**Background**
A national civil protection agency keeps relief stores in unheated warehouses. Its staff move sacks and crates of up to 50 kg by hand, and back injuries cost it many working days. It will tender for a powered waist and arm lifting exoskeleton under a five-year framework of 200 suits a year.

**Goals**
- Lift 50 kg, 25 kg at each hand, through at least 650 mm at 0.45 m/s.
- Help the trunk to rise from a stoop with at least 100 N m in all, 40 N m lasting.
- Let the wearer walk, squat and stoop: hips 110° forward, 20° back and 25° outward.
- Let the wearer walk with the power off.
- Keep a load up when power fails, and let the wearer set it down without power.
- Run for 5 hours on a charge at a mean draw of 35 W, with a battery changed without tools.

**Constraints**
- Wearers from 1.60 to 1.90 m tall, in work clothes. Each suit is fitted to one person in the workshop.
- Crate handles are up to 30 mm thick.
- Mass with battery: 12 kg at most.
- Aisles are 800 mm wide. Nothing may stand more than 220 mm behind the wearer's back.
- Supply 36 V nominal. Dust protection IP5X for motors and electronics. Use from -10 to 40 °C.
- A stop control within the wearer's reach. Gaps beside moving links must meet the finger gap of ISO 13854, 25 mm.
- Pads must come off for cleaning. The agency's workshops must be able to replace drives and worn parts with hand tools.
- Price aim: €8,000 a suit with battery.

The designer's answer:

**What the suit must carry**

1. **Loads.** 50 kg is 490 N, or 245 N a hand. If it hangs from points 489 mm above the hip axis and 22 mm behind it, a 45° stoop gives 490 × (0.489 − 0.022) × 0.707 = 162 N m about the hips, before the trunk's own weight, and more at longer back settings. The 100 N m asked for is therefore help, and the wearer's back still works.

2. **Cords at the shoulders, not powered arms.** An arm that holds 245 N half a metre out needs 123 N m at each shoulder, far more than a hip. A cord from a fixed boom needs only its pull, and the hands merely guide the load.

3. **The frame ends at the thighs.** Leg links down to the floor would take the payload's weight off the wearer, but they need knee and ankle joints on both legs, and the mass limit leaves only 1 kg for them. The wearer's legs carry the weight.

**One drive for four axes**

4. **A common module.** Both hips and both winches use the same 76 mm frameless motor (1.0 N m lasting), housings, crossed roller bearing and driver. That makes 800 of each housing a year instead of two smaller batches, which serves the price. Only the two-stage planetary set differs.
   - Hip, 25:1: 1.0 × 25 × 0.9 = 22.5 N m lasting. At 2.9 N m the motor gives 65 N m, within the gear set's 70. Speed is 1,500 × 6 / 25 = 360°/s.
   - A 100:1 gear would allow a smaller motor, but at 90°/s it would hold back a walking leg, and it is hard to drive backwards.
   - Winch, 9:1 on a 58 mm spool: 8.1 N m / 29.75 mm = 272 N lasting, at 0.52 m/s. With the hip's 25:1 it would reach only 0.19 m/s.

**Getting the cord over the shoulder**

5. **Winches on the back.** A winch at the boom's tip would save the sheaves, but puts an 88 mm drive beside each ear and adds to the moment in a stoop. On the back, the motors point inward with the circuit boards between them.

6. **Cord.** The cord is 1.5 mm braided UHMWPE, which breaks at 2.4 kN. The winch's current limit gives 435 N, so the factor is 5.5 on new, straight cord; what knot, splice and sheaves leave of it is to be tested. It runs over sheaves of 20 mm pitch diameter between the boom's plates. Four working turns give 750 mm, and two more stay on the spool. A polished bell mouth leads it from straight down to 110° ahead. Beyond about 70° the cord bends over the mouth's upper lip, which is rounded to 8 mm like the sides: under load a sharp edge there could chafe it through and drop a crate. Without the lip the cord, which rises 11° to the last sheave, would lift off it beyond 90 + 11 = 101°.

7. **Booms.** Each is a pair of slotted 4 mm plates, 11 mm apart. Three blocks, screwed and pinned through both, make them one girder against a sideways pull. Carbon laminate would be lighter. The price decides for 7075 plate, which is laser-cut, anodised and takes M3 threads directly.

8. **Holding the load.** A spring drops a pawl into an 18-tooth ratchet and a solenoid lifts it. Once the pawl is down, the cord runs out at most 20° × 0.52 = 10 mm before a tooth catches. A motor brake would lengthen the module, which the hips share. A lever on the pawl hangs out below its cover for release by hand.

9. **Hooks.** Two 6 mm prongs curl to a 50 mm inside width, which clears a 30 mm handle.

**From the booms to the thighs**

10. **Spine.** A 39.5 × 28 mm channel slides in the spine and is screwed at one of five settings, 25 mm apart. Trunk length is about 0.29 of stature, so wearers 300 mm apart need 87 mm, and the slide gives 100. At the longest setting the full payload can act 0.53 m from the channel: 260 N m over 1,120 mm³ is about 230 MPa, against 7075's 503. This counts no help from the shoulder straps.

11. **Pelvic arms.** A 20 × 2.5 mm 7075 tube is bent once round the pelvis. At the longest setting, again without the straps' help, the payload puts up to 245 × 0.57 = 140 N m on each arm, more than the hip's 65 N m: 140,000 / 537 = 261 MPa in bending. Four 5 mm pins in its inner end carry the same torque as twist, 4.0 kN each, without counting the bond. Seven screw settings take the hip pads from 326 to 446 mm apart.

12. **Legs.** A 63 mm crank and a 232 mm strut put the thigh pad 300 mm below the hip, where 65 N m becomes 217 N. The strut, a 16 × 1.5 mm tube, sees at most 51,400 / 227 = 226 MPa. Three free hinges below the crank follow the thigh, so the cuff isn't twisted against it. The sums from the spine down take one full load. The booms' stress, and fatigue at holes and bends throughout the frame, must be worked out before release.

13. **Stops and fingers.** A lug behind the crank runs in a 6.5 mm wide track and meets a urethane buffer at each end. The belt's bracket stands at least 25 mm from the crank in every pose. It is 41 mm long, which leaves 28 mm between the crank's inner face and the belt's stiffener, and 25.6 mm over the stiffener's rivet heads; a 21 mm bracket would leave 8 and 5.6 mm. The hip drives stand 20 mm further out for it, so the 232 mm struts lean in by 5° more. Their hinges therefore allow 15° inward, which leaves the thigh the same room as 10° would with the shorter bracket.

**Power and leads**

14. Twenty 21700 cells, in two strings of ten, give 36 V × 10 Ah = 360 Wh. Their case is 91 mm deep and ends 177 mm behind the pads' front, less than the booms do. The pack sits behind the lumbar pad and comes out when two latches are squeezed. Hip looms run inside the pelvic tubes. A coiled cord leads to the control on the left side strap, with keys and a mushroom stop button. The button brakes the winches, then cuts the drives and drops both pawls half a second later.

**Making, at 200 suits a year**
- Housings, shafts, spools, sheaves: turned, then milled where needed.
- Booms, hip plates, back and lumbar plates: laser-cut 7075; fitted holes in booms and hip plates are finished in jigs.
- Cranks, clevises, rails, blocks: milled.
- Pelvic arms and hook prongs: bent.
- Drum covers, rear cover, battery dock, case and lid: moulded in PC-ABS, as 1,000 suits share the tools.
- Ratchet covers, cord guards, hand control: printed in PA12, without tools.
- Pads: moulded or cut foam. Cloth and webbing: cut and sewn.
- Bought: motors, gear sets, bearings, encoders, solenoids, cell pack, buckles, carabiners, fasteners.

**Assembly**
1. Build and test the four drive modules.
2. Screw standoffs, brake resistor, rails, spine, slide and crossmember to the back plate and lumbar plate; add the boards.
3. On each side fit the inner boom plate, root block, winch, spool, sheaves and outer plate, then pawl, ratchet, cover and disc.
4. Fit pelvic arms, hip drives and drum covers, then cranks, struts and cuffs.
5. Close the rear cover; fit dock and battery.
6. Fit harness, pads and hooks.

For service, a winch is reached by taking off the rear cover and opening its boom. Pads on hook-and-loop tape peel off and bare the frame's screws.

**Check against the brief**
- Payload and speed: 272 N lasting against 245 N, at 0.52 m/s. The 11% in hand must cover friction in the sheaves and, in a stoop, of the cord on its mouth. To be tested.
- Lift: met, 750 mm against 650.
- Trunk help: met at the peak, 130 N m against 100. The 45 N m lasting, against 40, isn't shown for motors in closed plastic drums at 40 °C; their heat must be worked out.
- Hip movement: met forward and back, 130° and 25°. The outward hinge gives 30°, but sits 63 mm below the hip axis and turns further than the thigh; whether the thigh gets its 25° must be worked out.
- Walking without power: to be tested. The hips have no brake.
- Power failure: the pawl holds. A sudden failure drops it onto a moving ratchet, and that shock is to be worked out for pawl, cord and boom, then tested.
- Setting down without power: missed for now. I estimate 26 N on the lever, which frees the load, but a sink rate of 0.8 m/s, which is too brisk. A relay must short the winch motors when power fails, to slow it; the new rate is to be worked out from the motors' winding resistance, and then tested. Reach to both levers at once, behind the waist, is to be tried.
- Run time: 360 / 35 = 10.3 h with fresh cells. A single string would give 180 / 35 = 5.1 h, and miss 5 hours once its cells are aged or cold; two strings still reach it on half their charge. To be tested.
- Battery change and 36 V: met, with two hand-squeezed latches and ten cells in series.
- Wearers: met for trunk length; hip fit to be tried on people. Changing a setting means moving screws.
- Handles: met, 50 mm inside the prongs for 30 mm.
- Mass: to be weighed. I specify an estimated 11.0 kg, only 1.0 kg inside the limit. The second string of cells takes some 0.8 kg of it.
- Aisle: met, 710 mm over the drums at the widest setting.
- Depth: met, about 190 mm of 220 behind the pads' front.
- IP5X and temperature: to be tested. Foam gaskets close the drums and the rear cover's sides; its seams along the rails have none, and need one if dust gets in.
- Stop control: met, on the left side strap.
- Finger gap: not shown under load. Beside the crank, 25 mm are drawn to the belt's bracket and 28 − 2.4 = 25.6 mm to the rivet heads on its stiffener. Tolerances and the 2 mm stiffener's bending must be worked out, and the bracket moved and lengthened to suit. The crank itself is bare, and the free hinges are to be assessed. Walking with the struts' inward lean is to be tested.
- Cleaning: met, as all pads peel off. The shoulder and cuff pads are on hook-and-loop tape too, because sewn in they could not be taken off, and the workshop would need a sewing machine to replace them. The cuff's strap is sewn to its cover, which stays; the front suspender is drawn out of its buckle and comes off with the cuff pad.
- Workshop repair: met for drives, cords, sheaves and pads. Webbing is changed with the part it is sewn to, and a belt panel with the stiffener it is riveted to; changing the pressed hinge bushes with hand tools is to be tried.
- Price: not costed. The common module, aluminium plates and printed small covers serve it.

Other weak spots: on a deep chest the stowed hooks lie against the shoulder straps, and beyond about 70° of stoop the loaded cord rubs on the lip of its mouth, where its wear is to be tested.

To the buyer: the model that follows still lacks the relay that slows a set-down without power. No suit may be released until that and the sums and tests called for above are done and the free hinges have been assessed for fingers.

design.py (build123d, millimetres) builds the pieces and their assembly, and ends with product, the parts list, where each made piece names the folder of its shop programs. Its other words: bodies: what moves as one, the first standing still; joins: how the copies of a body hold; joints: a tree, each at 0 in the pose drawn; stops: copies that meet at the end of a range; loops: pins that close a linkage; couples: gears, screws, belts and cables; springs: their two ends; cables: drawn only; order: each copy with the way it comes from, and how far; show: about six seconds of the product at work; stands: false if it is held, hung or bolted down; mounted: what a wall, door or bench holds; slings: cloth or cord fast to two bodies; yearly: how many are made in a year; spec: the ratings, loads, sizes and flows of such a product; drives: what moves each axis; tools: tool points with their payload. Part 1 of 5:

FILE: design.py
"""Powered waist and arm lifting exoskeleton: two hip drives and two winches, hung on its stand."""

from functools import cache
from math import acos, asin, atan2, copysign, cos, degrees, hypot, pi, radians, sin, tan

from build123d import *


# ---------------------------------------------------------------- sizes
# x runs to the wearer's left, y to the rear; heights count from the hip axis.
HIP_HEIGHT = 1000
SIDES = {"left": 1, "right": -1}
PITCH = {2: 0.4, 2.5: 0.45, 3: 0.5, 4: 0.7, 5: 0.8}  # ISO 261 coarse threads
CLEAR = {2: 2.4, 2.5: 2.7, 3: 3.4, 4: 4.5, 5: 5.5}
PILOT_HOLE, PILOT_DEPTH = 2.3, 10  # for 2.9 mm screws in plastics
LEAD = 0.4  # lead-in chamfer
TIGHT, BONDED = 0.02, 0.03  # press fit of bought pins; play of a seat for retaining compound
DOWEL_D, DOWEL_L, SMALL_DOWEL_D = 4, 8, 3  # a dowel is pressed into one piece and slips into the other
SLIP, FLOAT = 0.03, 0.1  # play of a slip fit; that of a floating sun, and of dowels that come in pairs
WALL, DRAFT = 1.6, 1  # covers
SLOPE = tan(radians(DRAFT))

# Servo module, the same in all four drives but for its gears; z runs from its mounting face to its driver
MODULE_D, WAIST_D, NECK_D, LOBE_D, PILOT_D, PILOT_H = 88, 79, 72, 6.6, 70, 2.5
MOUNT_R, TIE_R, TIE_HOLE, OUTPUT_R, CARRIER_R, SPIGOT_D = 40, 40.5, 3.2, 14, 20, 16
ROLLER_BORE, ROLLER_D, ROLLER_W = 50, 66, 8  # crossed roller ring RA5008
INNER_SEAT_D, OUTER_SEAT_D, OUTPUT_Z, CARRIER_SCREW_Z = 54, 61, -5, 3.5
GEAR_Z, MOTOR_Z, SHIELD_Z, SHIELD_TOP, DRIVER_Z = 12, 27, 48, 50, 52.4
PRESSER_GAP, THERMAL_PAD_T = 0.2, 3  # the screws clamp the roller ring before housing or flange bottoms; the pad is squeezed by a fifth
RING_PITCH_D, RING_D, GEAR_CASE_D, HIP_STAGE, WINCH_STAGE = 64, 69, 72, 5, 3  # each gear set has two like stages
STATOR_D, AIR_GAP_D, ROTOR_BORE, STACK_Z, STACK = 76, 50, 42, 32, 12
JOURNAL_D, SHOULDER_D, BEARING_D, BEARING_W, BOSS_D = 10, 12.5, 19, 5, 23  # ball bearing 6800
FRONT_BEARING_Z, REAR_BEARING_Z, SHAFT_END, SUN_FLATS, SUN_END = 28.5, 44, 50.5, 5, 41
MAGNET_D, MAGNET_H, ENCODER_Z, READ_HEAD_W = 6, 2.5, 8.7, 10
WINDOW_R, WINDOW_D = 22, 16
DRIVER_D, DRIVER_BOSS_D, BOARD_T = 72, 5, 1.6
DRIVER_SCREWS = [(x, y) for x in (-22, 22) for y in (-22, 22)]
LOOM_PLUG, PHASE_PADS, PHASE_X, ENCODER_PLUG, THERMISTOR_PADS = (26, -4), (0, -29), (-12, 0, 12), (-30, 0), (12, 25)

# Hip: plate, drum and pelvic arm; the plate's x runs along the arm
HIP_PLATE_X, HIP_PLATE_T, ARM_TILT = 224, 4, 15
DRUM_X = HIP_PLATE_X + HIP_PLATE_T
DRUM_D, DRUM_H, FAIRING_D, FAIRING_AT, FAIRING_H = 100, 67, 108, (2, 3), 40
TAIL_END, TAIL_W, TAIL_H, FIELD_D, FIELD_DEPTH = 104, 46, 29, 44, 0.3
COLLAR_H, COLLAR_Z, GASKET_T, BULKHEAD_T = 6, 1, 1.5, 5
HIP_CLOCK = 22.5  # the module's turn on its plate
DRUM_SCREWS = [(24, 45), (-45, 16), (42, -35)]
BRIDGE_H, BRIDGE_WALL, TOWER_D, TOWER_PITCH, BRIDGE_AT = 41, 2.5, 9, 22, (53, 3)  # 25 from the crank in every pose, the finger gap of ISO 13854
STOP_RING_D, STOP_RING_T, TRACK_D, LUG_SWEEP, LUG_PLAY = 91, 3, (55, 68), 22, 0.5
BUFFER_D, BUFFER_R, BUFFER_PROUD, OVERRUN = 4, 31.5, 0.8, 2.5
ARM_D, ARM_WALL, ARM_BEND_R, ARM_START, ARM_END_X, ARM_Y = 20, 2.5, 100, 62, 30, 235
CLAMP_L, CLAMP_W, CLAMP_H, CLAMP_GAP, CLAMP_SCREW_Y = 38, 36, 13, 0.5, 13.5
CLAMP_SCREWS = [(x, y) for x in (-13, 13) for y in (-CLAMP_SCREW_Y, CLAMP_SCREW_Y)]
CLAMP_AT = ARM_START + CLAMP_L / 2
SADDLE_DOWELS = [(-15, 7), (15, 7)]  # they pass the hip's torque from plate to saddle
INDEX_D, INDEX_HOLE = 4, 4.2
BLOCK_L, BLOCK_THREAD, WIDTH_STEP, WIDTHS = 30, 8, 10, 7  # from 326 between the hip pads, as drawn, to 446
BLOCK_AT = ARM_END_X + BLOCK_L / 2
BLOCK_PINS, BLOCK_PIN_D, BLOCK_PIN_L = (-5, 5), 5, 10  # from above and from below
ARM_Z = ARM_Y * tan(radians(ARM_TILT))
ARM_REACH = hypot(ARM_Y, ARM_Z)

# Leg; its x points outward, its z up the strut
FLEXION, ABDUCTION, CUFF_TILT, CUFF_SWIVEL = 13, 13, 20, 12
HIP_FORWARD, HIP_BACK, LEG_OUT, LEG_IN, TILT_BACK, SWIVEL = 130, 25, 30, 15, 12, 20  # ranges
CRANK_L, CRANK_T, CRANK_HUB_D, FORK_W, FORK_GAP, FORK_FLOOR, CRANK_SINK = 63, 12, 42, 32, 18.4, 8, 5
CRANK_HEAD_D, CRANK_POCKET, CRANK_RELIEF, CRANK_SPIGOT = 9.5, 6, 2.6, 2
CRANK_X = DRUM_X + OUTPUT_Z - CRANK_T / 2
STRUT_L, STRUT_D, STRUT_WALL = 232, 16, 1.5
EYE_SHOULDER, PLUG_BLEND, TUBE_START, PLUG_END, CROSS_PIN_AT, CROSS_PIN_D = 10, 4, 13.5, 38, 30, 3
PIN_D, BUSH_D, CLIP_GROOVE_D, SWIVEL_D, SWIVEL_BUSH_D, THRUST_T = 8, 10, 6, 6, 8, 1
BUSH_BEND_R, BUSH_CHAMFER, FORK_LEAD = 1, 1.2, 1  # under the flange of a wrapped bush to ISO 3547, and its housing's mouth
CLEVIS_BACK, CLEVIS_END, CLEVIS_WALL, CLEVIS_FLOOR, CLEVIS_R = 17, 6.5, 6, 4.5, 6
STOP_PIN_R, STOP_PIN_D, STOP_PIN_SEAT = 11.5, 5, 6
SWIVEL_GRIP, BUSH_FLANGE, END_PLAY = 8, 1, 0.4  # the shoulder of the swivel's screw
BRACKET_W, BRACKET_H, BRACKET_T, CUFF_DROP = 64, 86, SWIVEL_GRIP - THRUST_T - BUSH_FLANGE - END_PLAY, 5
BAND_W, BAND_T, BAND_Z, BAND_SCREW_Y = 14, 4, 35.5, (0, 22)  # a band bears on the bracket's front edge, well ahead of its holes
CUFF_H, CUFF_REAR_H, CUFF_R, CUFF_T, CLOTH_T, BINDING = 114, 92, 55, 5, 1, 6
SLEEVE_W, PATCH_W = BAND_W + 8, 9
CUFF_X = -(CLEVIS_BACK + THRUST_T + BRACKET_T + BAND_T + CLOTH_T)
CUFF_LINE = [(-196, -32), (-160, -88), (CUFF_X, -88), (CUFF_X, 118), (-178, 118), (-195, 42)]

# Back frame
BACK_Y, SHEET_T, BACK_W, BACK_BOTTOM, BACK_TOP = 216, 1, 276, 164, 349
RAIL_L, RAIL_W, RAIL_T, RAIL_Z = 268, 20, 10, (175, 335)
RAIL_EAR_L, RAIL_EAR_W, RAIL_EAR_R, RAIL_EAR_RELIEF = 45, 8, 16, 0.5  # the rails' ears back the booms against a sideways pull
RAIL_SCREWS, RAIL_END_SCREWS, COVER_SCREWS, COVER_SCREW_Y = (-114, -77, 77, 114), (5, 40), (-114, 0, 114), 16
SPINE_W, SPINE_H, SPINE_T, SPINE_ENDS, SPINE_SCREW_X = 46, 25, 3, (166, 342), 12
SLIDE_W, SLIDE_H, SLIDE_WEB, SLIDE_FLANGE, SLIDE_ENDS = 39.5, 28, 3, 3, (-133, 153)  # its ends count from the lower rail
SLIDE_FOOT_L, SLIDE_FOOT_T, SLIDE_RAMPS, SLIDE_TIP_H = 48, 5, (28, 48), 10  # a thicker web under the crossmember's screws; the flanges fall to each end
SLIDE_STEP, SLIDE_STEPS = 25, 5
LUMBAR_Y = BACK_Y - SPINE_T  # rear face of the lumbar plate
CROSS_L, CROSS_W, CROSS_T = 242, 39, 10
BLOCK_H = ARM_Y - LUMBAR_Y - CROSS_T
BOX_REAR, BOX_DRAFT, BOX_GAP, SIDE_GASKET_T, GASKET_BITE = 335, 0.5, 1.2, 5, 1.3
LOOM_Y, GROMMET_D, GRIP_D, LOOM_D, LEAD_D, SOLENOID_LEAD_D, BATTERY_LEAD_D = 241, 8, 5, 5, 3, 2, 2.6
LOOM_X = (14, -14, 42)  # left hip, right hip, battery
LEAD_HOLE, SWITCH_AT, BUTTON_HOLE, SOLENOID_LEAD = (100, 239.5), (-60, 262), 12.2, (229, 208)
BOARD_W, BOARD_H, BOARD_Z, BOARD_SCREWS, BOARD_HOLE, STANDOFF_H = 116, 66, (219, 291), (108, 58), 3.2, 10
OUTLET_Z, WINCH_OUTLET, LINK_Z, SOLENOID_OUTLET, CONTROL_INLET = 197, (46, 232), (245, 265), (47, 280), (32, 317)
RESISTOR_AT, RESISTOR_L, RESISTOR_FEET, BRAKE_OUTLET = (-95, 286), 70, ((-10.7, -19.85), (10.7, 19.85)), (-49, 211)  # case HS50
BATTERY_L, BATTERY_H, BATTERY_T, BATTERY_Y, BATTERY_Z, BATTERY_R, BATTERY_NOSE = 136, 80, 91, 251, 77, 6, 2.5
CELL_D, CELL_L, CELLS_X = 21.4, 70.2, 10  # size 21700
BATTERY_PLUG, PLUG_SIZE, PLUG_DEPTH, BLADE, BLADE_GAP = (-55, 18), (9, 20), 12, (6, 1, 8), 10
DOCK_SCREWS = [(x, BATTERY_Z + z) for x in (-55, 55) for z in (-38, 38)]

# Booms and winches, as (y, z) seen from the wearer's left
BOOM_X, BOOM_T, BOOM_GAP, CHORD, LOWER_CHORD = RAIL_L / 2, 4, 11, 10, (12, 16)
CORD_X = BOOM_X + BOOM_T + BOOM_GAP / 2
BOOM_OUTSIDE = BOOM_X + 2 * BOOM_T + BOOM_GAP
SPOOL_AT, SPOOL_D, SPOOL_RIM_D, SPOOL_HUB_D, CORD_D = (285, 257), 58, 66, 36, 1.5
CORD_TRAVEL = 750
SHEAVES, SHEAVE_D, SHEAVE_W, SHEAVE_PITCH_D = [(338, 372), (246, 449), (32, 489)], 23, 10, 20
TIP_R, NOSE_L, SLOT_END_R = 15, 40, (11, 8, 6, 4)  # the nose is long enough to be pinned to the fairlead
KNEE_AT, KNEE_L, KNEE_SLANT, KNEE_HOLE, KNEE_HOLE_D = (234, 456), 80, -30, (220, 467), 16
INNER_FOOT, FOOT_REAR = [(272, 341), (BACK_Y, 341), (BACK_Y, 168), (262, 168)], [(317, 222), (320, 286), (322, 312)]
OUTER_FOOT = [(280, 304), (250, 290), (BACK_Y + 3, 268), (BACK_Y + 3, 197), (232, 197), (295, 210.5)]
BOOM_TOP = [(357, 368), (320, 424), (260, 466), (150, 501), (SHEAVES[2][0], SHEAVES[2][1] + TIP_R)]
BOOM_UNDER = [(SHEAVES[2][0], SHEAVES[2][1] - TIP_R), (140, 468), (235, 433), (268, 404), (294, 368)]
SPACER_D, SPACER_BORE, SPIGOT_HOLE, SPACER_SPIGOT = 8, 4.2, 6, 3  # spacers and sheave axles stand in reamed holes of both plates
SPACER_SPIGOT_D = SPIGOT_HOLE - SLIP
# Three blocks, each screwed and pinned through both plates, make the two one girder against a sideways pull
BOOM_PIN_D, BOOM_PIN_L, BLOCK_BOSS_D, BLOCK_WEB = 4, 18, 10, 5
ROOT_SCREWS, ROOT_PINS, ROOT_BEAM_W = [(302, 376), (321, 365), (300, 347)], [(316, 375), (299, 318)], 15
KNEE_SCREWS, KNEE_PINS, KNEE_BEND = [(200, 458), (262, 423)], [(212, 453), (251, 430)], (236, 437)
NOSE_SCREWS, NOSE_PINS = [(54, 487)], [(46, 480), (63, 482)]
MOUTH, LIP_AT = [(-2, -11), (0, -22), (-22, -22), (-22, 16), (-7, 9)], (-12.4, 15.6)  # about the last sheave
FAIRLEAD_R, FAIRLEAD_THROAT, FLARE_R = 18, 3, 8  # the cord leads up to 40 degrees aside on the flare
DISC_D, DISC_T, DISC_X, RATCHET_COVER_D, RATCHET_COVER_H = 88, 1.5, 171, 96, 15
RATCHET_D, RATCHET_ROOT_D, TEETH, RATCHET_T, RATCHET_LIFT = 46, 38.6, 18, 3, 4
PAWL_PIVOT, PAWL_NOSE, PAWL_CLOCK, PAWL_TAIL, PAWL_LIFT, POST_D = (-19, 25), (21, 25), 45, 19, 10, 5
LEVER_L, LEVER_W, LEVER_TIP_D = 74, (5, 3), 8  # hand release
SOLENOID_L, SOLENOID_W, PLUNGER_OUT, PLUNGER_HEAD, SOLENOID_SCREWS = 22, 11, 20, 9, (5, 17)
RATCHET_COVER_SCREWS, RATCHET_COVER_SCREW_R, RATCHET_COVER_SEAT = (30, 150, 270), 40.5, 6.5

# Hooks
BALL_Z, BALL_D, LINK_WIRE, LINK_BOW, HOOK_Z, HOOK_YAW = 467, 14, 3.5, 11.8, 427, 20
HOOK_W, HOOK_L, HOOK_T, HOOK_COVER_T, HOOK_EYE_D, HOOK_SCREWS = 28, 56, 8.5, 1.5, 8, (-33, -48)
PRONG_D, PRONG_GAP, PRONG_TOP, PRONG_BEND_AT, PRONG_R, PRONG_SWEEP, PRONG_TIP = 6, 18, -30, -82, 28, 150, 12

# Harness and stand
WEB_T, SHOULDER_T, SEAM_R, SEAM_DEPTH = 1.5, 5, 3.5, 1.2
LUMBAR_OUTLINE = [(146, 156), (178, 70), (152, 27)]
LUMBAR_H, LUMBAR_SKIRT, LUMBAR_SEAM, LUMBAR_WING, LUMBAR_PLATE_W = 46, SLIDE_H + 0.5, 120, 14, 274
BOLSTER_OUTLINE, BOLSTER_H, BOLSTER_SKIRT, BOLSTER_SEAM = [(146, 346), (146, 254)], 44, SPINE_T + SLIDE_H + 0.5, 104
WAFFLE_W, WAFFLE_H, WAFFLE_T, WAFFLE_STUD, WAFFLE_AT = 108, 92, 12, 5, (94, 205)
EDGING_W, SHOULDER_BINDING = 10, 8
EDGING_AT = (WAFFLE_AT[0] - (WAFFLE_W + EDGING_W) / 2, BACK_Y - SHEET_T - WEB_T / 2)
SEAT_W, SEAT_H, SEAT_AT, PANEL_T = 232, 146, (0, 179, -68), 2
SEAT_RIBS = [(52, 20), (28, 18), (-3, 34), (-34, 18), (-56, 18)]
HIP_PAD_L, HIP_PAD_H, HIP_PAD_AT, HIP_PAD_T, STIFFENER_T = 146, 110, (33, -5), 16, 2
STIFFENER_OUTLINE, STIFFENER_WINDOW, STIFFENER_WINDOW_D = [(-22, 24), (10, 47), (52, 47), (66, -10), (44, -34), (-22, -14)], (17, 12), 40
BELT_RIVETS, RIVET_D, RIVET_HOLE, RIVET_HEAD = [(14, 39), (30, 39), (51, -16), (37, -24), (12, -14), (-12, -9)], 4, 4.1, (7, 2.4)
BELT_X = HIP_PLATE_X - BRIDGE_H
CONTROL_L, CONTROL_W, CONTROL_H, CONTROL_SCREW_Y, CONTROL_LEAD_Z = 44, 40, 18, 16.5, 7
STOP_X, STOP_HEAD_D, KEYPAD_X, KEYPAD_SIZE, KEY_PITCH = -8, 20, 12, (12, 32, 0.8), 10
COIL_ENDS, COIL_D, COIL_TURNS = [(121, 98, 226), (108, 98, 80)], 9, 30
POLE_AT, POLE_D, BAR_Z, BAR_D, BAR_L = (-20, 150), 22, 445, 20, 540


# ---------------------------------------------------------------- geometry helpers
def polar(radius, angle, centre=(0, 0)):
    return centre[0] + radius * cos(radians(angle)), centre[1] + radius * sin(radians(angle))


def circle_of(radius, count=6, start=0, centre=(0, 0)):
    return [polar(radius, start + 360 * k / count, centre) for k in range(count)]


def grid_of(length, width):
    return [(x * length / 2, y * width / 2) for x in (-1, 1) for y in (-1, 1)]


def seen_from(origin, points):
    return [(x - origin[0], y - origin[1]) for x, y in points]


def level(z, way=1):
    """A plane across the z axis that looks up or down."""
    return Plane((0, 0, z), x_dir=(1, 0, 0), z_dir=(0, 0, way))


def half_section(profile):
    """(radius, z) corners of a turned profile of (diameter, z) or (diameter, z, chamfer)."""
    corners, points = [Vector(p[0] / 2, p[1]) for p in profile], []
    for k, (corner, given) in enumerate(zip(corners, profile)):
        neighbours = corners[k - 1], corners[(k + 1) % len(corners)]
        points += [corner + (n - corner).normalized() * given[2] for n in neighbours] if given[2:] else [corner]
    return [(p.X, p.Y) for p in points]


def turn(profile, mode=Mode.ADD):
    """Revolves a profile about z, in the piece that is being built."""
    with BuildSketch(Plane.XZ) as section:
        with BuildLine():
            Polyline(half_section(profile), close=True)
        make_face()
    revolve(section.sketch, Axis.Z, mode=mode)


def sleeve(bore, outside, z0, z1):
    return [(bore, z0), (outside, z0), (outside, z1), (bore, z1)]


def posts(points, diameter, z0, z1, mode=Mode.ADD):
    with BuildSketch(level(z0)) as rounds:
        with Locations(points):
            Circle(diameter / 2)
    extrude(rounds.sketch, z1 - z0, mode=mode)


def drafted_posts(points, diameter, root, tip, mode=Mode.ADD):
    with Locations([Pos(*p, root) * Rot(X=180 * (tip < root)) for p in points]):
        length = abs(tip - root)
        Cone(diameter / 2, diameter / 2 - SLOPE * length, length, align=(Align.CENTER, Align.CENTER, Align.MIN), mode=mode)


def block(xs, ys, zs, mode=Mode.ADD):
    with Locations((min(xs), min(ys), min(zs))):
        Box(*(abs(b - a) for a, b in (xs, ys, zs)), align=Align.MIN, mode=mode)


def drill(face, points, diameter, depth):
    """Holes from a face into the piece that is being built."""
    with BuildSketch(face) as rounds:
        with Locations(points):
            Circle(diameter / 2)
    extrude(rounds.sketch, -depth, mode=Mode.SUBTRACT)


def countersink(face, points, diameter):
    """Cones of 90 degrees; the face looks into the piece that is being built."""
    with Locations(face), Locations(points):
        Cone(diameter / 2, 0, diameter / 2, align=(Align.CENTER, Align.CENTER, Align.MIN), mode=Mode.SUBTRACT)


def core_depth(size, depth):
    return depth + 2 * PITCH[size]


def tap(face, points, size, depth):
    """Blind tapped holes, drilled two pitches deeper than their thread."""
    drill(face, points, size, depth)
    drill(face, points, size - PITCH[size], core_depth(size, depth))


def outline(points):
    """A polygon that faces up, in the sketch that is being built."""
    area = sum(a[0] * b[1] - a[1] * b[0] for a, b in zip(points, [*points[1:], points[0]]))
    return Polygon(*(points if area > 0 else points[::-1]), align=None)


def link(a, radius_a, b, radius_b):
    """Two circles and the tangents between them."""
    heading = degrees(atan2(b[1] - a[1], b[0] - a[0]))
    spread = degrees(acos((radius_a - radius_b) / hypot(b[0] - a[0], b[1] - a[1])))
    with BuildSketch() as shape:
        with BuildLine():
            first = ThreePointArc(*(polar(radius_a, heading + t, a) for t in (spread, 180, -spread)))
            second = ThreePointArc(*(polar(radius_b, heading + t, b) for t in (-spread, 0, spread)))
            Line(first @ 1, second @ 0)
            Line(second @ 1, first @ 0)
        make_face()
    return shape.sketch


def corners_near(sketch, points):
    return [sketch.vertices().sort_by_distance(p)[0] for p in points]


def course(corners, radius, shift=0, start=0, end=0):
    """Lines and arcs along rounded corners, moved to the right by shift, and cut short at start and end."""
    with BuildLine() as path:
        FilletPolyline(*corners, radius=radius) if len(corners) > 2 else Line(*corners)
    wire, run, stretches = path.wire(), 0, []
    for edge in wire.order_edges():
        low, high = max(start - run, 0), min(wire.length - end - run, edge.length)
        run += edge.length
        if high - low > 0.01:
            shares = [s / edge.length for s in (low, (low + high) / 2, high)]
            a, m, b = (edge @ s + (edge % s).cross(Vector(0, 0, shift)) for s in shares)
            straight = edge.geom_type == GeomType.LINE
            stretches.append(Edge.make_line(a, b) if straight else Edge.make_three_point_arc(a, m, b))
    return stretches


def ribbon(stretches, thickness, spans, rounds=(0, 0)):
    """Sheet or cloth laid along a course. spans: its edges in z where each stretch starts, and at the end."""
    def across(edge, share, span):
        side = (edge % share).cross(Vector(0, 0, thickness / 2))
        corners = [edge @ share + side * s + Vector(0, 0, span[k]) for s, k in ((-1, 0), (1, 0), (1, 1), (-1, 1))]
        return Face(Wire.make_polygon(corners))

    with BuildPart() as piece:
        for edge, first, last in zip(stretches, spans, spans[1:]):
            if edge.geom_type == GeomType.LINE:
                corners = [edge @ s + Vector(0, 0, z) for s, z in ((0, first[0]), (1, last[0]), (1, last[1]), (0, first[1]))]
                extrude(Face(Wire.make_polygon(corners)), thickness / 2, both=True)
            else:
                axis = Axis(edge.arc_center, (edge % 0).cross(edge % 0.5))
                revolve(across(edge, 0, first), axis, degrees(edge.length / edge.radius))
        for radius, tip, span in zip(rounds, (stretches[0] @ 0, stretches[-1] @ 1), (spans[0], spans[-1])):
            if radius:
                fillet([min(piece.edges(), key=lambda e: (e @ 0.5 - tip - Vector(0, 0, z)).length) for z in span], radius)
    return piece.part


def even(stretches, thickness, width, rounds=(0, 0)):
    """The lay of a ribbon of one width."""
    return stretches, thickness, [(-width / 2, width / 2)] * (len(stretches) + 1), rounds


def plate(sketch, thickness):
    with BuildPart() as piece:
        extrude(sketch, thickness, dir=(0, 0, 1))
    return piece.part


def turned(profile):
    with BuildPart() as piece:
        turn(profile)
    return piece.part


def mirrored(original, about):
    with BuildPart() as piece:
        add(original)
        mirror(about=about, mode=Mode.REPLACE)
    return piece.part


# ---------------------------------------------------------------- servo module
HOUSING_TOP, FLANGE_TOP = GEAR_Z - PRESSER_GAP, ROLLER_W - PRESSER_GAP
BEARING_HOUSING = [
    (INNER_SEAT_D + 0.6, -PILOT_H), (PILOT_D - 0.1, -PILOT_H, LEAD), (PILOT_D - 0.1, 0), (MODULE_D, 0),
    (MODULE_D, HOUSING_TOP), (ROLLER_D + SLIP, HOUSING_TOP, LEAD), (ROLLER_D + SLIP, 0), (OUTER_SEAT_D, 0), (OUTER_SEAT_D, -0.6),
    (INNER_SEAT_D + 0.6, -0.6)]
OUTPUT_FLANGE = [
    (SPIGOT_D, OUTPUT_Z, LEAD), (INNER_SEAT_D, OUTPUT_Z, LEAD), (INNER_SEAT_D, 0), (ROLLER_BORE - SLIP, 0),
    (ROLLER_BORE - SLIP, FLANGE_TOP, LEAD), (SPIGOT_D, FLANGE_TOP, LEAD)]
WEB_TOP, BOSS_TOP, REAR_SEAT = MOTOR_Z + 2, STACK_Z, REAR_BEARING_Z + BEARING_W + 0.2
SEAT_D, SHAFT_D = BEARING_D + BONDED, JOURNAL_D - BONDED  # the thin rotor bearings bear no press fit: they are bonded, under preload
MOTOR_HOUSING = [
    (SPIGOT_D, MOTOR_Z, 0.3), (MODULE_D, MOTOR_Z), (MODULE_D, SHIELD_Z), (STATOR_D, SHIELD_Z, 0.3),
    (STATOR_D, BOSS_TOP), (SEAT_D, BOSS_TOP, 0.3), (SEAT_D, FRONT_BEARING_Z), (SPIGOT_D, FRONT_BEARING_Z)]
END_SHIELD = [
    (SEAT_D, REAR_BEARING_Z, 0.3), (BOSS_D, REAR_BEARING_Z), (BOSS_D, SHIELD_Z - 1),
    (STATOR_D - 0.04, SHIELD_Z - 1, 0.3), (STATOR_D - 0.04, SHIELD_Z), (MODULE_D, SHIELD_Z), (MODULE_D, SHIELD_TOP),
    (DRIVER_D, SHIELD_TOP), (DRIVER_D, DRIVER_Z), (SPIGOT_D, DRIVER_Z), (SPIGOT_D, REAR_SEAT), (SEAT_D, REAR_SEAT)]
HUB_Z = (FRONT_BEARING_Z + BEARING_W + 0.5, REAR_BEARING_Z - 1)
ROTOR_SHAFT = [
    (SUN_FLATS, FRONT_BEARING_Z), (SHAFT_D, FRONT_BEARING_Z, LEAD),
    (SHAFT_D, HUB_Z[0] - 0.5), (SHOULDER_D, HUB_Z[0] - 0.5), (SHOULDER_D, HUB_Z[0]), (ROTOR_BORE - 0.05, HUB_Z[0], LEAD),
    (ROTOR_BORE - 0.05, HUB_Z[1] - 1), (ROTOR_BORE + 2, HUB_Z[1] - 1), (ROTOR_BORE + 2, HUB_Z[1]), (SHOULDER_D, HUB_Z[1]),
    (SHOULDER_D, REAR_BEARING_Z), (SHAFT_D, REAR_BEARING_Z), (SHAFT_D, SHAFT_END, LEAD), (MAGNET_D + 0.1, SHAFT_END),
    (MAGNET_D + 0.1, SHAFT_END - MAGNET_H), (SUN_FLATS, SHAFT_END - MAGNET_H)]
TIE_SCREWS, MOUNT_SCREWS = circle_of(TIE_R, start=30), circle_of(MOUNT_R)
OUTPUT_SCREWS, CARRIER_SCREWS = circle_of(OUTPUT_R), circle_of(CARRIER_R, start=30)
DOWEL_R, DOWEL_CLOCK, DRIVE_PIN_R, FLANGE_HOLE_D = 37, 75, 21, 4
CASE_DOWELS, DRIVE_PINS = circle_of(DOWEL_R, 2, DOWEL_CLOCK), [polar(DRIVE_PIN_R, a) for a in (-60, 60)]
FLANGE_HOLES = [polar(DRIVE_PIN_R, a) for a in (0, 120, 180, 240)]
CASE_LUGS = ((TIE_R, 6, 30, LOBE_D), (DOWEL_R, 2, DOWEL_CLOCK, LOBE_D))  # radius, count, first angle, width
WEB_HOLES, WEB_HOLE_D = circle_of(24.5), 21
TIE_THREAD, NOTCH_W, CARRIER_HEAD_D, REGISTER_BORE = 8, READ_HEAD_W + 0.4, 8, STATOR_D - 4
SHIELD_WINDOWS, HUB_HOLES, HUB_HOLE_D = [polar(WINDOW_R, a) for a in (0, 62, 118, 180)], circle_of(13.5), 12


@cache
def lobed_outline():
    """The module's waist, with a lobe round each tie screw; cables lie between the lobes."""
    with BuildSketch() as shape:
        Circle(WAIST_D / 2)
        with Locations(TIE_SCREWS):
            Circle(LOBE_D / 2)
        fillet([v for v in shape.vertices() if abs(hypot(v.X, v.Y) - WAIST_D / 2) < 0.01 and abs(v.Y) > 1], 6)
    return shape.sketch


@cache
def lugged_outline(diameter, lugs):
    with BuildSketch() as shape:
        Circle(diameter / 2)
        for radius, count, start, width in lugs:
            with PolarLocations(radius - 3, count, start):
                SlotCenterToCenter(6, width)
        offset(amount=5)
        offset(amount=-5)
    return shape.sketch


def neck_outline():
    """The ring round the output bearing, with a lug for each screw and dowel."""
    return lugged_outline(NECK_D, (*CASE_LUGS, (MOUNT_R, 6, 0, 9)))


@cache
def make_bearing_housing():
    with BuildPart() as piece:
        turn(BEARING_HOUSING)
        extrude(neck_outline(), GEAR_Z, both=True, mode=Mode.INTERSECT)
        top = level(HOUSING_TOP)
        drill(top, MOUNT_SCREWS, 4, HOUSING_TOP)
        drill(top, CASE_DOWELS, SMALL_DOWEL_D - TIGHT, HOUSING_TOP)
        tap(top, TIE_SCREWS, 3, TIE_THREAD)
        block((-MODULE_D, 0), (-NOTCH_W / 2, NOTCH_W / 2), (ENCODER_Z, GEAR_Z), Mode.SUBTRACT)
    return piece.part


@cache
def make_output_flange():
    with BuildPart() as piece:
        turn(OUTPUT_FLANGE)
        face = level(OUTPUT_Z, -1)
        for points, diameter in ((OUTPUT_SCREWS, 5), (CARRIER_SCREWS, CLEAR[4]), (DRIVE_PINS, DOWEL_D - TIGHT), (FLANGE_HOLES, FLANGE_HOLE_D)):
            drill(face, points, diameter, FLANGE_TOP - OUTPUT_Z)
        drill(face, CARRIER_SCREWS, CARRIER_HEAD_D, CARRIER_SCREW_Z - OUTPUT_Z)
    return piece.part


@cache
def make_motor_housing():
    with BuildPart() as piece:
        turn(MOTOR_HOUSING)
        extrude(lobed_outline(), SHIELD_Z, mode=Mode.INTERSECT)
        turn(sleeve(BOSS_D, STATOR_D - 2, WEB_TOP, BOSS_TOP), Mode.SUBTRACT)
        drill(level(SHIELD_Z), TIE_SCREWS, TIE_HOLE, SHIELD_Z)
        drill(level(WEB_TOP), WEB_HOLES, WEB_HOLE_D, WEB_TOP)
    return piece.part


@cache
def make_end_shield():
    with BuildPart() as piece:
        turn(END_SHIELD)
        extrude(lobed_outline(), DRIVER_Z, mode=Mode.INTERSECT)
        posts([(0, 0)], MODULE_D, SHIELD_TOP, DRIVER_Z, Mode.SUBTRACT)
        turn(sleeve(BOSS_D, REGISTER_BORE, SHIELD_Z - 1, SHIELD_Z), Mode.SUBTRACT)
        posts(DRIVER_SCREWS, DRIVER_BOSS_D, SHIELD_TOP, DRIVER_Z)
        drill(level(DRIVER_Z), DRIVER_SCREWS, 2.5, 10)
        drill(level(DRIVER_Z), TIE_SCREWS, TIE_HOLE, 10)
        drill(level(DRIVER_Z), SHIELD_WINDOWS, WINDOW_D, 10)
        with BuildSketch(level(DRIVER_Z)):
            with Locations(PHASE_PADS):
                SlotOverall(34, 8)
        extrude(amount=-10, mode=Mode.SUBTRACT)
    return piece.part


@cache
def make_rotor_shaft():
    with BuildPart() as piece:
        turn(ROTOR_SHAFT)
        drill(level(HUB_Z[1]), HUB_HOLES, HUB_HOLE_D, HUB_Z[1] - HUB_Z[0])
        with BuildSketch():
            RegularPolygon(SUN_FLATS / 2, 6, major_radius=False)
        extrude(amount=SHAFT_END, mode=Mode.SUBTRACT)
    return piece.part


@cache
def make_driver_board():
    with BuildPart() as piece:
        posts([(0, 0)], DRIVER_D, 0, BOARD_T)
        drill(level(BOARD_T), DRIVER_SCREWS, CLEAR[2.5], BOARD_T)
        drill(level(BOARD_T), [(x, PHASE_PADS[1]) for x in PHASE_X], 1.75, BOARD_T)
    return piece.part


@cache
def make_stator():
    """Laminated stack with eighteen wound teeth."""
    with BuildPart() as piece:
        turn([(AIR_GAP_D + 0.5, STACK_Z), (STATOR_D - 0.04, STACK_Z, 0.5), (STATOR_D - 0.04, STACK_Z + STACK),
              (AIR_GAP_D + 0.5, STACK_Z + STACK)])
        with BuildSketch(level(STACK_Z - 2.2)):
            with PolarLocations(31, 18):
                Rectangle(9, 8)
        extrude(amount=STACK + 4.4)
    return piece.part


@cache
def make_rotor():
    top, step = STACK_Z + STACK, HUB_Z[1] - 1
    return turned([(ROTOR_BORE, STACK_Z), (AIR_GAP_D - 0.5, STACK_Z), (AIR_GAP_D - 0.5, top), (ROTOR_BORE + 2.4, top),
                   (ROTOR_BORE + 2.4, step), (ROTOR_BORE, step, LEAD)])


# The reducer: steel gears, drawn to their pitch circles, in a case and on an output carrier of aluminium
RING_Z, PLANET_Z, SPIDER_Z, FIRST_PLANET_Z = (14, 26), (14.3, 20), (20.3, 22), (22.3, 25.7)
PLANET_PIN_D, PLANET_PIN_SEAT, SUN_PILOT_D = {HIP_STAGE: 7, WINCH_STAGE: 4}, 5.5, 4


def dowel_slots(points, diameter):
    """A spigot centres the piece that is being built, so its dowels only carry torque, in radial slots."""
    with BuildSketch() as slots:
        with Locations([Pos(x, y) * Rot(Z=degrees(atan2(y, x))) for x, y in points]):
            SlotOverall(diameter + 0.6, diameter + FLOAT)
    extrude(slots.sketch, MOTOR_Z, mode=Mode.SUBTRACT)


@cache
def make_gear_case():
    """Its spigot presses the roller ring's outer ring."""
    with BuildPart() as piece:
        extrude(lugged_outline(GEAR_CASE_D, CASE_LUGS).moved(Pos(0, 0, GEAR_Z)), MOTOR_Z - GEAR_Z)
        posts([(0, 0)], ROLLER_D - 0.04, ROLLER_W, GEAR_Z)
        posts([(0, 0)], SPIGOT_D - 0.04, MOTOR_Z, MOTOR_Z + 1.2)
        posts([(0, 0)], OUTER_SEAT_D, 0, RING_Z[0], Mode.SUBTRACT)
        posts([(0, 0)], RING_D, *RING_Z, Mode.SUBTRACT)
        drill(level(STACK_Z), [(0, 0)], SUN_FLATS + 4, STACK_Z)
        drill(level(MOTOR_Z), TIE_SCREWS, TIE_HOLE, MOTOR_Z)
        dowel_slots(CASE_DOWELS, SMALL_DOWEL_D)
        block((-MODULE_D, 0), (-READ_HEAD_W / 2 - 1, READ_HEAD_W / 2 + 1), (0, GEAR_Z), Mode.SUBTRACT)
    return piece.part


@cache
def make_gear_ring():
    return turned(sleeve(RING_PITCH_D + 0.1, RING_D, *RING_Z))


def gear_sizes(stage):
    """Pitch diameters of sun and planet, and the planets' places."""
    sun = RING_PITCH_D / (stage - 1)
    return sun - 0.1, (RING_PITCH_D - sun) / 2 - 0.1, circle_of((RING_PITCH_D + sun) / 4, 3)


@cache
def make_output_carrier(stage):
    """Its face presses the roller ring's inner ring."""
    with BuildPart() as piece:
        turn([(0, ROLLER_W - 2), (SPIGOT_D - 0.04, ROLLER_W - 2, LEAD), (SPIGOT_D - 0.04, ROLLER_W), (INNER_SEAT_D, ROLLER_W),
              (INNER_SEAT_D, RING_Z[0]), (0, RING_Z[0])])
        rear = level(RING_Z[0])
        drill(rear, CARRIER_SCREWS, 4, RING_Z[0])
        dowel_slots(DRIVE_PINS, DOWEL_D)
        drill(rear, gear_sizes(stage)[2], PLANET_PIN_D[stage], PLANET_PIN_SEAT)
        drill(rear, [(0, 0)], SUN_PILOT_D + 0.05, 3)
    return piece.part


@cache
def make_output_planet(stage):  # one solid with its needle bearing and pin
    with BuildPart() as piece:
        posts([(0, 0)], PLANET_PIN_D[stage], RING_Z[0] - PLANET_PIN_SEAT, PLANET_Z[1])
        posts([(0, 0)], gear_sizes(stage)[1], *PLANET_Z)
    return piece.part


@cache
def make_first_carrier(stage):  # a three-armed spider, one solid with its planets and the second sun
    sun, planet, places = gear_sizes(stage)
    with BuildPart() as piece:
        posts([(0, 0)], sun, RING_Z[0] + 0.1, SPIDER_Z[1])
        posts([(0, 0)], sun - 7, RING_Z[0], SPIDER_Z[0], Mode.SUBTRACT)
        with BuildSketch(level(SPIDER_Z[0])):
            for place in places:
                add(link((0, 0), 7, place, 4.5))
        extrude(amount=SPIDER_Z[1] - SPIDER_Z[0])
        posts(places, 5, SPIDER_Z[1], FIRST_PLANET_Z[1])
        posts(places, planet, *FIRST_PLANET_Z)
        drill(level(MOTOR_Z), [(0, 0)], SUN_PILOT_D + 0.05, MOTOR_Z)
    return piece.part


@cache
def make_sun(stage):
    """It floats: its hexagon slides into the rotor shaft."""
    with BuildPart() as piece:
        posts([(0, 0)], gear_sizes(stage)[0], *FIRST_PLANET_Z)
        posts([(0, 0)], SUN_PILOT_D, GEAR_Z - 0.5, FIRST_PLANET_Z[0])
        posts([(0, 0)], SUN_FLATS + 3, FIRST_PLANET_Z[1], FRONT_BEARING_Z - 0.3)
        with BuildSketch(level(MOTOR_Z)):
            RegularPolygon((SUN_FLATS - FLOAT) / 2, 6, major_radius=False)
        extrude(amount=SUN_END - MOTOR_Z)
        chamfer(piece.edges().group_by(Axis.Z)[-1], 0.8)
    return piece.part


@cache
def make_read_head():
    with BuildPart() as piece:
        block((-MODULE_D / 2 + 1, -30), (-READ_HEAD_W / 2, READ_HEAD_W / 2), (ENCODER_Z, GEAR_Z - 0.4))
    return piece.part


@cache
def make_thermal_pad():
    with BuildPart() as piece:
        block((-18, 18), (-23, -11), (SHIELD_TOP, SHIELD_TOP + THERMAL_PAD_T))
    return piece.part


# ---------------------------------------------------------------- hip and pelvic arm
@cache
def hip_outline(inset=0):
    return link(FAIRING_AT, FAIRING_D / 2 - inset, (TAIL_END - 10, 0), TAIL_W / 2 - inset)


HIP_MOUNT_SCREWS = circle_of(MOUNT_R, start=HIP_CLOCK)
HIP_DOWELS, TOWERS = [(CLAMP_AT + x, y) for x, y in SADDLE_DOWELS], [(0, k * TOWER_PITCH) for k in (-1, 0, 1)]
BRIDGE_SCREWS = [(BRIDGE_AT[0], BRIDGE_AT[1] + y) for _, y in TOWERS]
BELT_SCREWS = [polar(hypot(u, v), degrees(atan2(v, u)) + ARM_TILT) for u, v in BRIDGE_SCREWS]
SUNK_D, DRUM_SUNK_D = 9, 6.3  # countersinks for ISO 10642 M4 and ISO 7050 ST2.9


@cache
def hip_plate_blank():
    with BuildSketch() as blank:
        add(hip_outline())
        Circle(PILOT_D / 2 + 0.1, mode=Mode.SUBTRACT)
        with Locations([(CLAMP_AT + x, y) for x, y in CLAMP_SCREWS]):
            Circle(CLEAR[4] / 2, mode=Mode.SUBTRACT)
    return blank.sketch


@cache
def make_left_hip_plate():
    """Its outer face is z = 0."""
    inside = level(-HIP_PLATE_T)
    with BuildPart() as piece:
        extrude(hip_plate_blank(), HIP_PLATE_T, dir=(0, 0, -1))
        drill(level(0), HIP_MOUNT_SCREWS + BRIDGE_SCREWS, CLEAR[4], HIP_PLATE_T)
        drill(level(0), DRUM_SCREWS, CLEAR[3], HIP_PLATE_T)
        drill(level(0), HIP_DOWELS, DOWEL_D + FLOAT, HIP_PLATE_T)
        countersink(inside, DRUM_SCREWS, DRUM_SUNK_D)
    return piece.part


@cache
def make_right_hip_plate():
    return mirrored(make_left_hip_plate(), Plane.XZ)


CRANK_TAPER_L = CRANK_L - FORK_W / 2 - 6
TRACK_END = 180 - (HIP_FORWARD + HIP_BACK + LUG_SWEEP) / 2 - OVERRUN
BUFFER_SEATS = [polar(BUFFER_D / 2 - BUFFER_PROUD, way * (TRACK_END - 90), polar(BUFFER_R, way * TRACK_END)) for way in (-1, 1)]


@cache
def make_belt_bridge():
    """Three tapped towers, screwed to the hip plate behind the crank's sweep, carry the belt."""
    with BuildPart() as piece:
        with BuildSketch():
            Rectangle(BRIDGE_WALL, 2 * TOWER_PITCH)
            with Locations(TOWERS):
                Circle(TOWER_D / 2)
            offset(amount=4.5)
            offset(amount=-4.5)
        extrude(amount=BRIDGE_H)
        for z, way in ((0, -1), (BRIDGE_H, 1)):
            tap(level(z, way), TOWERS, 4, 10)
    return piece.part


def sector(diameters, first, last):
    """A part of a ring, between two angles."""
    with BuildSketch() as shape:
        with BuildLine():
            inner, outer = [ThreePointArc([polar(d / 2, a) for a in (first, (first + last) / 2, last)]) for d in diameters]
            Line(inner @ 0, outer @ 0)
            Line(inner @ 1, outer @ 1)
        make_face()
    return shape.sketch


@cache
def stop_ring_blank():
    with BuildSketch() as blank:
        Circle(STOP_RING_D / 2)
        Circle(TRACK_D[0] / 2, mode=Mode.SUBTRACT)
        add(sector((INNER_SEAT_D, TRACK_D[1]), TRACK_END, 360 - TRACK_END), mode=Mode.SUBTRACT)
        with Locations(BUFFER_SEATS):
            Circle(BUFFER_D / 2, mode=Mode.SUBTRACT)
        for way in (-1, 1):  # windows where the crank never comes
            SlotArc(Edge.make_three_point_arc(*(polar((STOP_RING_D + TRACK_D[0]) / 4, way * a) for a in (19, 30, 41))), 12, mode=Mode.SUBTRACT)
        u, v = DRUM_SCREWS[1]
        with Locations([polar(hypot(u, v), way * (degrees(atan2(v, u)) - HIP_CLOCK)) for way in (-1, 1)]):
            Circle(DRUM_SUNK_D / 2 + 0.5, mode=Mode.SUBTRACT)  # room for a drum screw, on either hip
    return blank.sketch


@cache
def make_stop_ring():
    """The crank's lug runs in its track, which is too narrow for a finger, and meets a buffer and then the track's end, both under the crank."""
    with BuildPart() as piece:
        extrude(stop_ring_blank(), STOP_RING_T, dir=(0, 0, 1))
        drill(level(STOP_RING_T), MOUNT_SCREWS, CLEAR[4], STOP_RING_T)
        countersink(level(STOP_RING_T, -1), MOUNT_SCREWS, SUNK_D)
    return piece.part


def drum_body(inset=0):
    """The drum and the fairing that falls from it to the arm's clamp."""
    with BuildPart() as body:
        extrude(hip_outline(inset), FAIRING_H + 10, taper=DRAFT)
        split(bisect_by=Plane((0, 0, FAIRING_H - inset), z_dir=(FAIRING_H - TAIL_H, 0, TAIL_END)), keep=Keep.BOTTOM)
        fillet(body.faces().sort_by(Axis.Z)[-1].edges(), 3.5 - inset)
        drafted_posts([(0, 0)], DRUM_D - 2 * inset, 0, DRUM_H - inset)
        fillet(body.edges().group_by(Axis.Z)[-1], 3 - inset)
    return body.part


@cache
def make_left_drum_cover():
    with BuildPart() as piece:
        add(drum_body())
        add(drum_body(WALL), mode=Mode.SUBTRACT)
        turn([(0, DRUM_H - FIELD_DEPTH), (FIELD_D - 2 * FIELD_DEPTH, DRUM_H - FIELD_DEPTH), (FIELD_D, DRUM_H), (0, DRUM_H)], Mode.SUBTRACT)
        with BuildSketch(Plane.YZ.offset(CLAMP_AT)):
            add(link((0, 0), ARM_D / 2 + 1, (0, CLAMP_H), ARM_D / 2 + 0.3))
        extrude(amount=TAIL_END, mode=Mode.SUBTRACT)
    return piece.part


@cache
def collar_outline():
    """A horseshoe, whose gap passes the loom when the cover is drawn off."""
    with BuildSketch() as shape:
        add(hip_outline(WALL + 0.15))
        Circle(MODULE_D / 2 + 0.2, mode=Mode.SUBTRACT)
        Rectangle(2 * TAIL_END, 61, align=(Align.MIN, Align.CENTER), mode=Mode.SUBTRACT)
        with Locations((ARM_START - BULKHEAD_T + 0.5, 0)):
            Rectangle(TAIL_END, DRUM_D, align=(Align.MIN, Align.CENTER), mode=Mode.SUBTRACT)
    return shape.sketch


@cache
def make_drum_collar():
    """Bonded into the drum cover's mouth; it takes the screws, and squeezes the gasket by a third when the rim is down."""
    with BuildPart() as piece:
        extrude(collar_outline(), COLLAR_H, dir=(0, 0, 1))
        drill(level(COLLAR_H), DRUM_SCREWS, PILOT_HOLE, COLLAR_H)
    return piece.part


@cache
def make_drum_gasket():
    with BuildPart() as piece:
        extrude(collar_outline(), GASKET_T, dir=(0, 0, 1))
        drill(level(GASKET_T), DRUM_SCREWS, CLEAR[3], GASKET_T)
    return piece.part


@cache
def make_drum_bulkhead():
    """Foam on the clamp's face that wipes the cover and hugs the loom, which goes in by a slit; x across the plate, y off it."""
    across = Plane.YZ.offset(ARM_START - BULKHEAD_T / 2)
    room = across.to_local_coords(section(drum_body(WALL), across, mode=Mode.PRIVATE)).bounding_box()
    with BuildPart() as piece:
        with BuildSketch():
            with Locations((room.center().X, room.center().Y)):
                RectangleRounded(round(room.size.X) + 1, round(room.size.Y) + 3, 2)
        extrude(amount=BULKHEAD_T / 2, both=True)
        drill(level(BULKHEAD_T), [(0, CLAMP_H)], LOOM_D, 2 * BULKHEAD_T)
        block((-0.25, 0.25), (CLAMP_H, DRUM_H), (-BULKHEAD_T, BULKHEAD_T), Mode.SUBTRACT)
    return piece.part


@cache
def make_right_drum_cover():
    return mirrored(make_left_drum_cover(), Plane.XZ)


def cradle(length, width, height):
    """A bar under a tube that lies along x; it stops short of the tube's middle, so that the screws squeeze."""
    block((-length / 2, length / 2), (-width / 2, width / 2), (-height, -CLAMP_GAP))
    Cylinder(ARM_D / 2, length, rotation=(0, 90, 0), mode=Mode.SUBTRACT)


def waist_clamp():
    with BuildSketch() as scallops:
        with Locations((0, -CLAMP_W / 2 - 3), (0, CLAMP_W / 2 + 3)):
            Circle(9)
    extrude(scallops.sketch, -CLAMP_H, mode=Mode.SUBTRACT)


@cache
def make_arm_saddle():
    with BuildPart() as piece:
        cradle(CLAMP_L, CLAMP_W, CLAMP_H)
        waist_clamp()
        drill(level(0), CLAMP_SCREWS, CLEAR[4], CLAMP_H)
        drill(level(0), SADDLE_DOWELS, DOWEL_D - TIGHT, CLAMP_H)
        drill(level(0), [(0, 0)], INDEX_D - TIGHT, CLAMP_H)
    return piece.part


@cache
def make_arm_cap():
    with BuildPart() as piece:
        cradle(CLAMP_L, CLAMP_W, CLAMP_H)
        waist_clamp()
        drill(level(0), CLAMP_SCREWS, 4, CLAMP_H)
    return piece.part


BLOCK_BORE, BLOCK_SCREWS = ARM_D + 0.2, grid_of(2 * WIDTH_STEP, 2 * CLAMP_SCREW_Y)


@cache
def make_arm_block():
    """Bonded on the arm's inner end; four pins through the tube's wall bear the whole torque without the bond."""
    with BuildPart() as piece:
        with BuildSketch() as shape:
            Rectangle(CLAMP_W, 2 * BLOCK_H)
            chamfer(shape.vertices().group_by(Axis.Y)[-1], 9)
        extrude(amount=BLOCK_L / 2, both=True)
        drill(level(BLOCK_L / 2), [(0, 0)], BLOCK_BORE, BLOCK_L)
        tap(Plane.XZ.offset(BLOCK_H), [p[::-1] for p in BLOCK_SCREWS], 4, BLOCK_THREAD)
        drill(Plane.YZ.offset(CLAMP_W / 2), [(0, z) for z in BLOCK_PINS], BLOCK_PIN_D - TIGHT, CLAMP_W)
    return piece.part


@cache
def make_left_pelvic_arm():
    """In the hip plate's frame. A pin clocks it in the saddle."""
    far = ARM_END_X - DRUM_X
    with BuildPart() as piece:
        with BuildLine():
            FilletPolyline((ARM_START, 0, CLAMP_H), (ARM_REACH, 0, CLAMP_H), (ARM_REACH, 0, far), radius=ARM_BEND_R)
        with BuildSketch(Plane((ARM_START, 0, CLAMP_H), z_dir=(1, 0, 0))):
            Circle(ARM_D / 2)
            Circle(ARM_D / 2 - ARM_WALL, mode=Mode.SUBTRACT)
        sweep()
        drill(level(CLAMP_H), [(CLAMP_AT, 0)], INDEX_HOLE, ARM_D)
        above = Plane((ARM_REACH, 0, BLOCK_AT - DRUM_X), x_dir=(0, 0, 1), z_dir=(*polar(1, 90 - ARM_TILT), 0)).offset(ARM_D / 2)
        drill(above, [(x, 0) for x in BLOCK_PINS], BLOCK_PIN_D + FLOAT, ARM_D)
    return piece.part


@cache
def make_right_pelvic_arm():
    return mirrored(make_left_pelvic_arm(), Plane.XZ)


# ---------------------------------------------------------------- leg
def crank_relief():
    return sector((CRANK_HUB_D, STOP_RING_D + 2), -100, 100)

@cache
def make_crank():
    inside = Plane((-CRANK_T / 2, 0, 0), x_dir=(0, 0, -1), z_dir=(-1, 0, 0))
    with BuildPart() as piece:
        with BuildSketch(inside):
            add(link((0, 0), CRANK_HUB_D / 2, (CRANK_TAPER_L, 0), FORK_W / 2))
            with Locations(((CRANK_TAPER_L + CRANK_L) / 2, 0)):
                Rectangle(CRANK_L - CRANK_TAPER_L, FORK_W)
        extrude(amount=-CRANK_T)
        with Locations((0, 0, -CRANK_L)):
            Cylinder(CRANK_T / 2, FORK_W, rotation=(90, 0, 0))
            Cylinder(PIN_D / 2, FORK_W, rotation=(90, 0, 0), mode=Mode.SUBTRACT)
            Box(CRANK_T, FORK_GAP, 2 * FORK_FLOOR, mode=Mode.SUBTRACT)
        with BuildSketch(Plane.YZ):  # lead-in for the strut's bushes
            with Locations((0, -CRANK_L - CRANK_T / 2)):
                Trapezoid(FORK_GAP + 2 * FORK_LEAD, 2 * FORK_LEAD, 45, align=(Align.CENTER, Align.MIN))
        extrude(amount=CRANK_T, both=True, mode=Mode.SUBTRACT)
        relief = inside.offset(CRANK_RELIEF - CRANK_T)
        with BuildSketch(relief):  # it passes over the stop ring
            add(crank_relief())
        extrude(amount=-CRANK_RELIEF, mode=Mode.SUBTRACT)
        with BuildSketch(relief):
            Circle(SPIGOT_D / 2 - 0.04)
            add(sector((TRACK_D[0] + 2 * LUG_PLAY, TRACK_D[1] - 2 * LUG_PLAY), -LUG_SWEEP / 2, LUG_SWEEP / 2))
        extrude(amount=-CRANK_RELIEF - CRANK_SPIGOT)
        drill(inside, OUTPUT_SCREWS, CLEAR[5], CRANK_T)
        drill(inside, OUTPUT_SCREWS, CRANK_HEAD_D, CRANK_SINK)
        with BuildSketch(inside):
            with Locations((36, 0)):
                RectangleRounded(26, 20, 5)
            Circle(6)
        extrude(amount=-CRANK_POCKET, mode=Mode.SUBTRACT)
    return piece.part


def heel(angle, side):
    """The flat of a strut's eye that meets the fork's floor, out to its edge, after a swing of so many degrees."""
    return [polar(side * reach, -side * angle, polar(FORK_FLOOR, 90 - side * angle)) for reach in (2, CRANK_T / 2)]


PLUG_D = STRUT_D - 2 * STRUT_WALL - 0.2
STRUT_PLUG = [(0, -PLUG_END), (PLUG_D, -PLUG_END, 1), (PLUG_D, -EYE_SHOULDER), (0, -EYE_SHOULDER)]


def strut_end(outward, inward):
    flank, crown = [(STRUT_D / 2, -7), (STRUT_D / 2, -EYE_SHOULDER - PLUG_BLEND)], polar(FORK_FLOOR - 0.3, 90 + (inward - outward) / 2)
    with BuildPart() as piece:
        with BuildSketch(Plane.XZ):
            outline([crown] + heel(outward, 1) + flank + [(-x, z) for x, z in flank[::-1]] + heel(inward, -1)[::-1])
        extrude(amount=STRUT_D / 2, both=True)
        with BuildSketch(Plane.XZ):  # the plug runs into the eye by a blend
            with Locations((PLUG_D / 2, -EYE_SHOULDER)):
                RectangleRounded(STRUT_D, STRUT_D, PLUG_BLEND, align=(Align.MIN, Align.MAX))
        revolve(axis=Axis.Z, mode=Mode.SUBTRACT)
        turn(STRUT_PLUG)
        drill(Plane.XZ.offset(STRUT_D / 2), [(0, 0)], BUSH_D, STRUT_D)
        for face in (Plane.XZ, Plane.ZX):
            countersink(face.offset(-STRUT_D / 2), [(0, 0)], BUSH_D + 2 * BUSH_CHAMFER)
        drill(Plane.YZ.offset(STRUT_D / 2), [(0, -CROSS_PIN_AT)], CROSS_PIN_D, STRUT_D)  # on the neutral axis of the hip's torque
    return piece.part


@cache
def make_strut_head():
    return strut_end(LEG_OUT, LEG_IN)


@cache
def make_strut_foot():
    return strut_end(CUFF_TILT, TILT_BACK)


@cache
def make_strut_tube():
    with BuildPart() as piece:
        turn(sleeve(STRUT_D - 2 * STRUT_WALL, STRUT_D, TUBE_START - STRUT_L, -TUBE_START))
        drill(Plane.YZ.offset(STRUT_D), [(0, -CROSS_PIN_AT), (0, CROSS_PIN_AT - STRUT_L)], CROSS_PIN_D, 2 * STRUT_D)
    return piece.part


CLIP_Z, CLIP_GROOVE_W, PIN_SHANK_D = -FORK_W - 0.95, 0.75, PIN_D - 0.04  # groove to DIN 6799
PIN_BORE, PIN_BORE_END = 4.2, 1
HINGE_PIN = [
    (0, -PIN_BORE_END), (PIN_BORE, -PIN_BORE_END), (PIN_BORE, CLIP_Z - 1.5), (PIN_SHANK_D, CLIP_Z - 1.5, LEAD), (PIN_SHANK_D, CLIP_Z), (CLIP_GROOVE_D, CLIP_Z),
    (CLIP_GROOVE_D, CLIP_Z + CLIP_GROOVE_W), (PIN_SHANK_D, CLIP_Z + CLIP_GROOVE_W), (PIN_SHANK_D, 0), (11, 0), (11, 1.5, 0.5), (0, 1.5)]


@cache
def make_hinge_pin():
    return turned(HINGE_PIN)


def clevis_gap():
    """Its mouth flares to lead the strut's bushes in."""
    half, flare = FORK_GAP / 2, 4
    side = [(CLEVIS_WALL - CLEVIS_BACK, half), (CLEVIS_END - FORK_LEAD, half), (CLEVIS_END - FORK_LEAD + flare, half + flare), (CLEVIS_END + 2 * flare, half + flare)]
    with BuildSketch(level(-FORK_FLOOR)) as gap:
        outline(side + [(x, -y) for x, y in side[::-1]])
        fillet(gap.vertices(), 2.6)
    return gap.sketch


@cache
def make_cuff_clevis():
    back = Plane((-CLEVIS_BACK, 0, 0), x_dir=(0, 1, 0), z_dir=(-1, 0, 0))
    with BuildPart() as piece:
        block((-CLEVIS_BACK, CLEVIS_END), (-FORK_W / 2, FORK_W / 2), (-FORK_FLOOR - CLEVIS_FLOOR, CLEVIS_END))
        fillet(piece.edges().filter_by(Axis.Y).group_by(Axis.X)[-1].sort_by(Axis.Z)[-1], CLEVIS_R)
        extrude(clevis_gap(), FORK_W, mode=Mode.SUBTRACT)
        drill(Plane.XZ.offset(FORK_W / 2), [(0, 0)], PIN_D, FORK_W)
        drill(back, [(0, 0)], 5, CLEVIS_WALL)
        drill(back, [(STOP_PIN_R, 0)], STOP_PIN_D - TIGHT, STOP_PIN_SEAT)
    return piece.part


@cache
def make_thrust_pad():
    """Between clevis and bracket; it takes the cuff's twist at the clevis's edge."""
    with BuildPart() as piece:
        block((-FORK_W / 2, FORK_W / 2), (-FORK_FLOOR - CLEVIS_FLOOR, CLEVIS_END), (0, THRUST_T))
        drill(level(THRUST_T), [(0, 0)], SWIVEL_D + 0.3, THRUST_T)
        drill(level(THRUST_T), [(STOP_PIN_R, 0)], STOP_PIN_D + 0.2, THRUST_T)
    return piece.part


BAND_ROWS, EDGE_THREAD = (BAND_Z - CUFF_DROP, -BAND_Z - CUFF_DROP), 8
BAND_SCREWS = [(x, y) for x in BAND_SCREW_Y for y in BAND_ROWS]
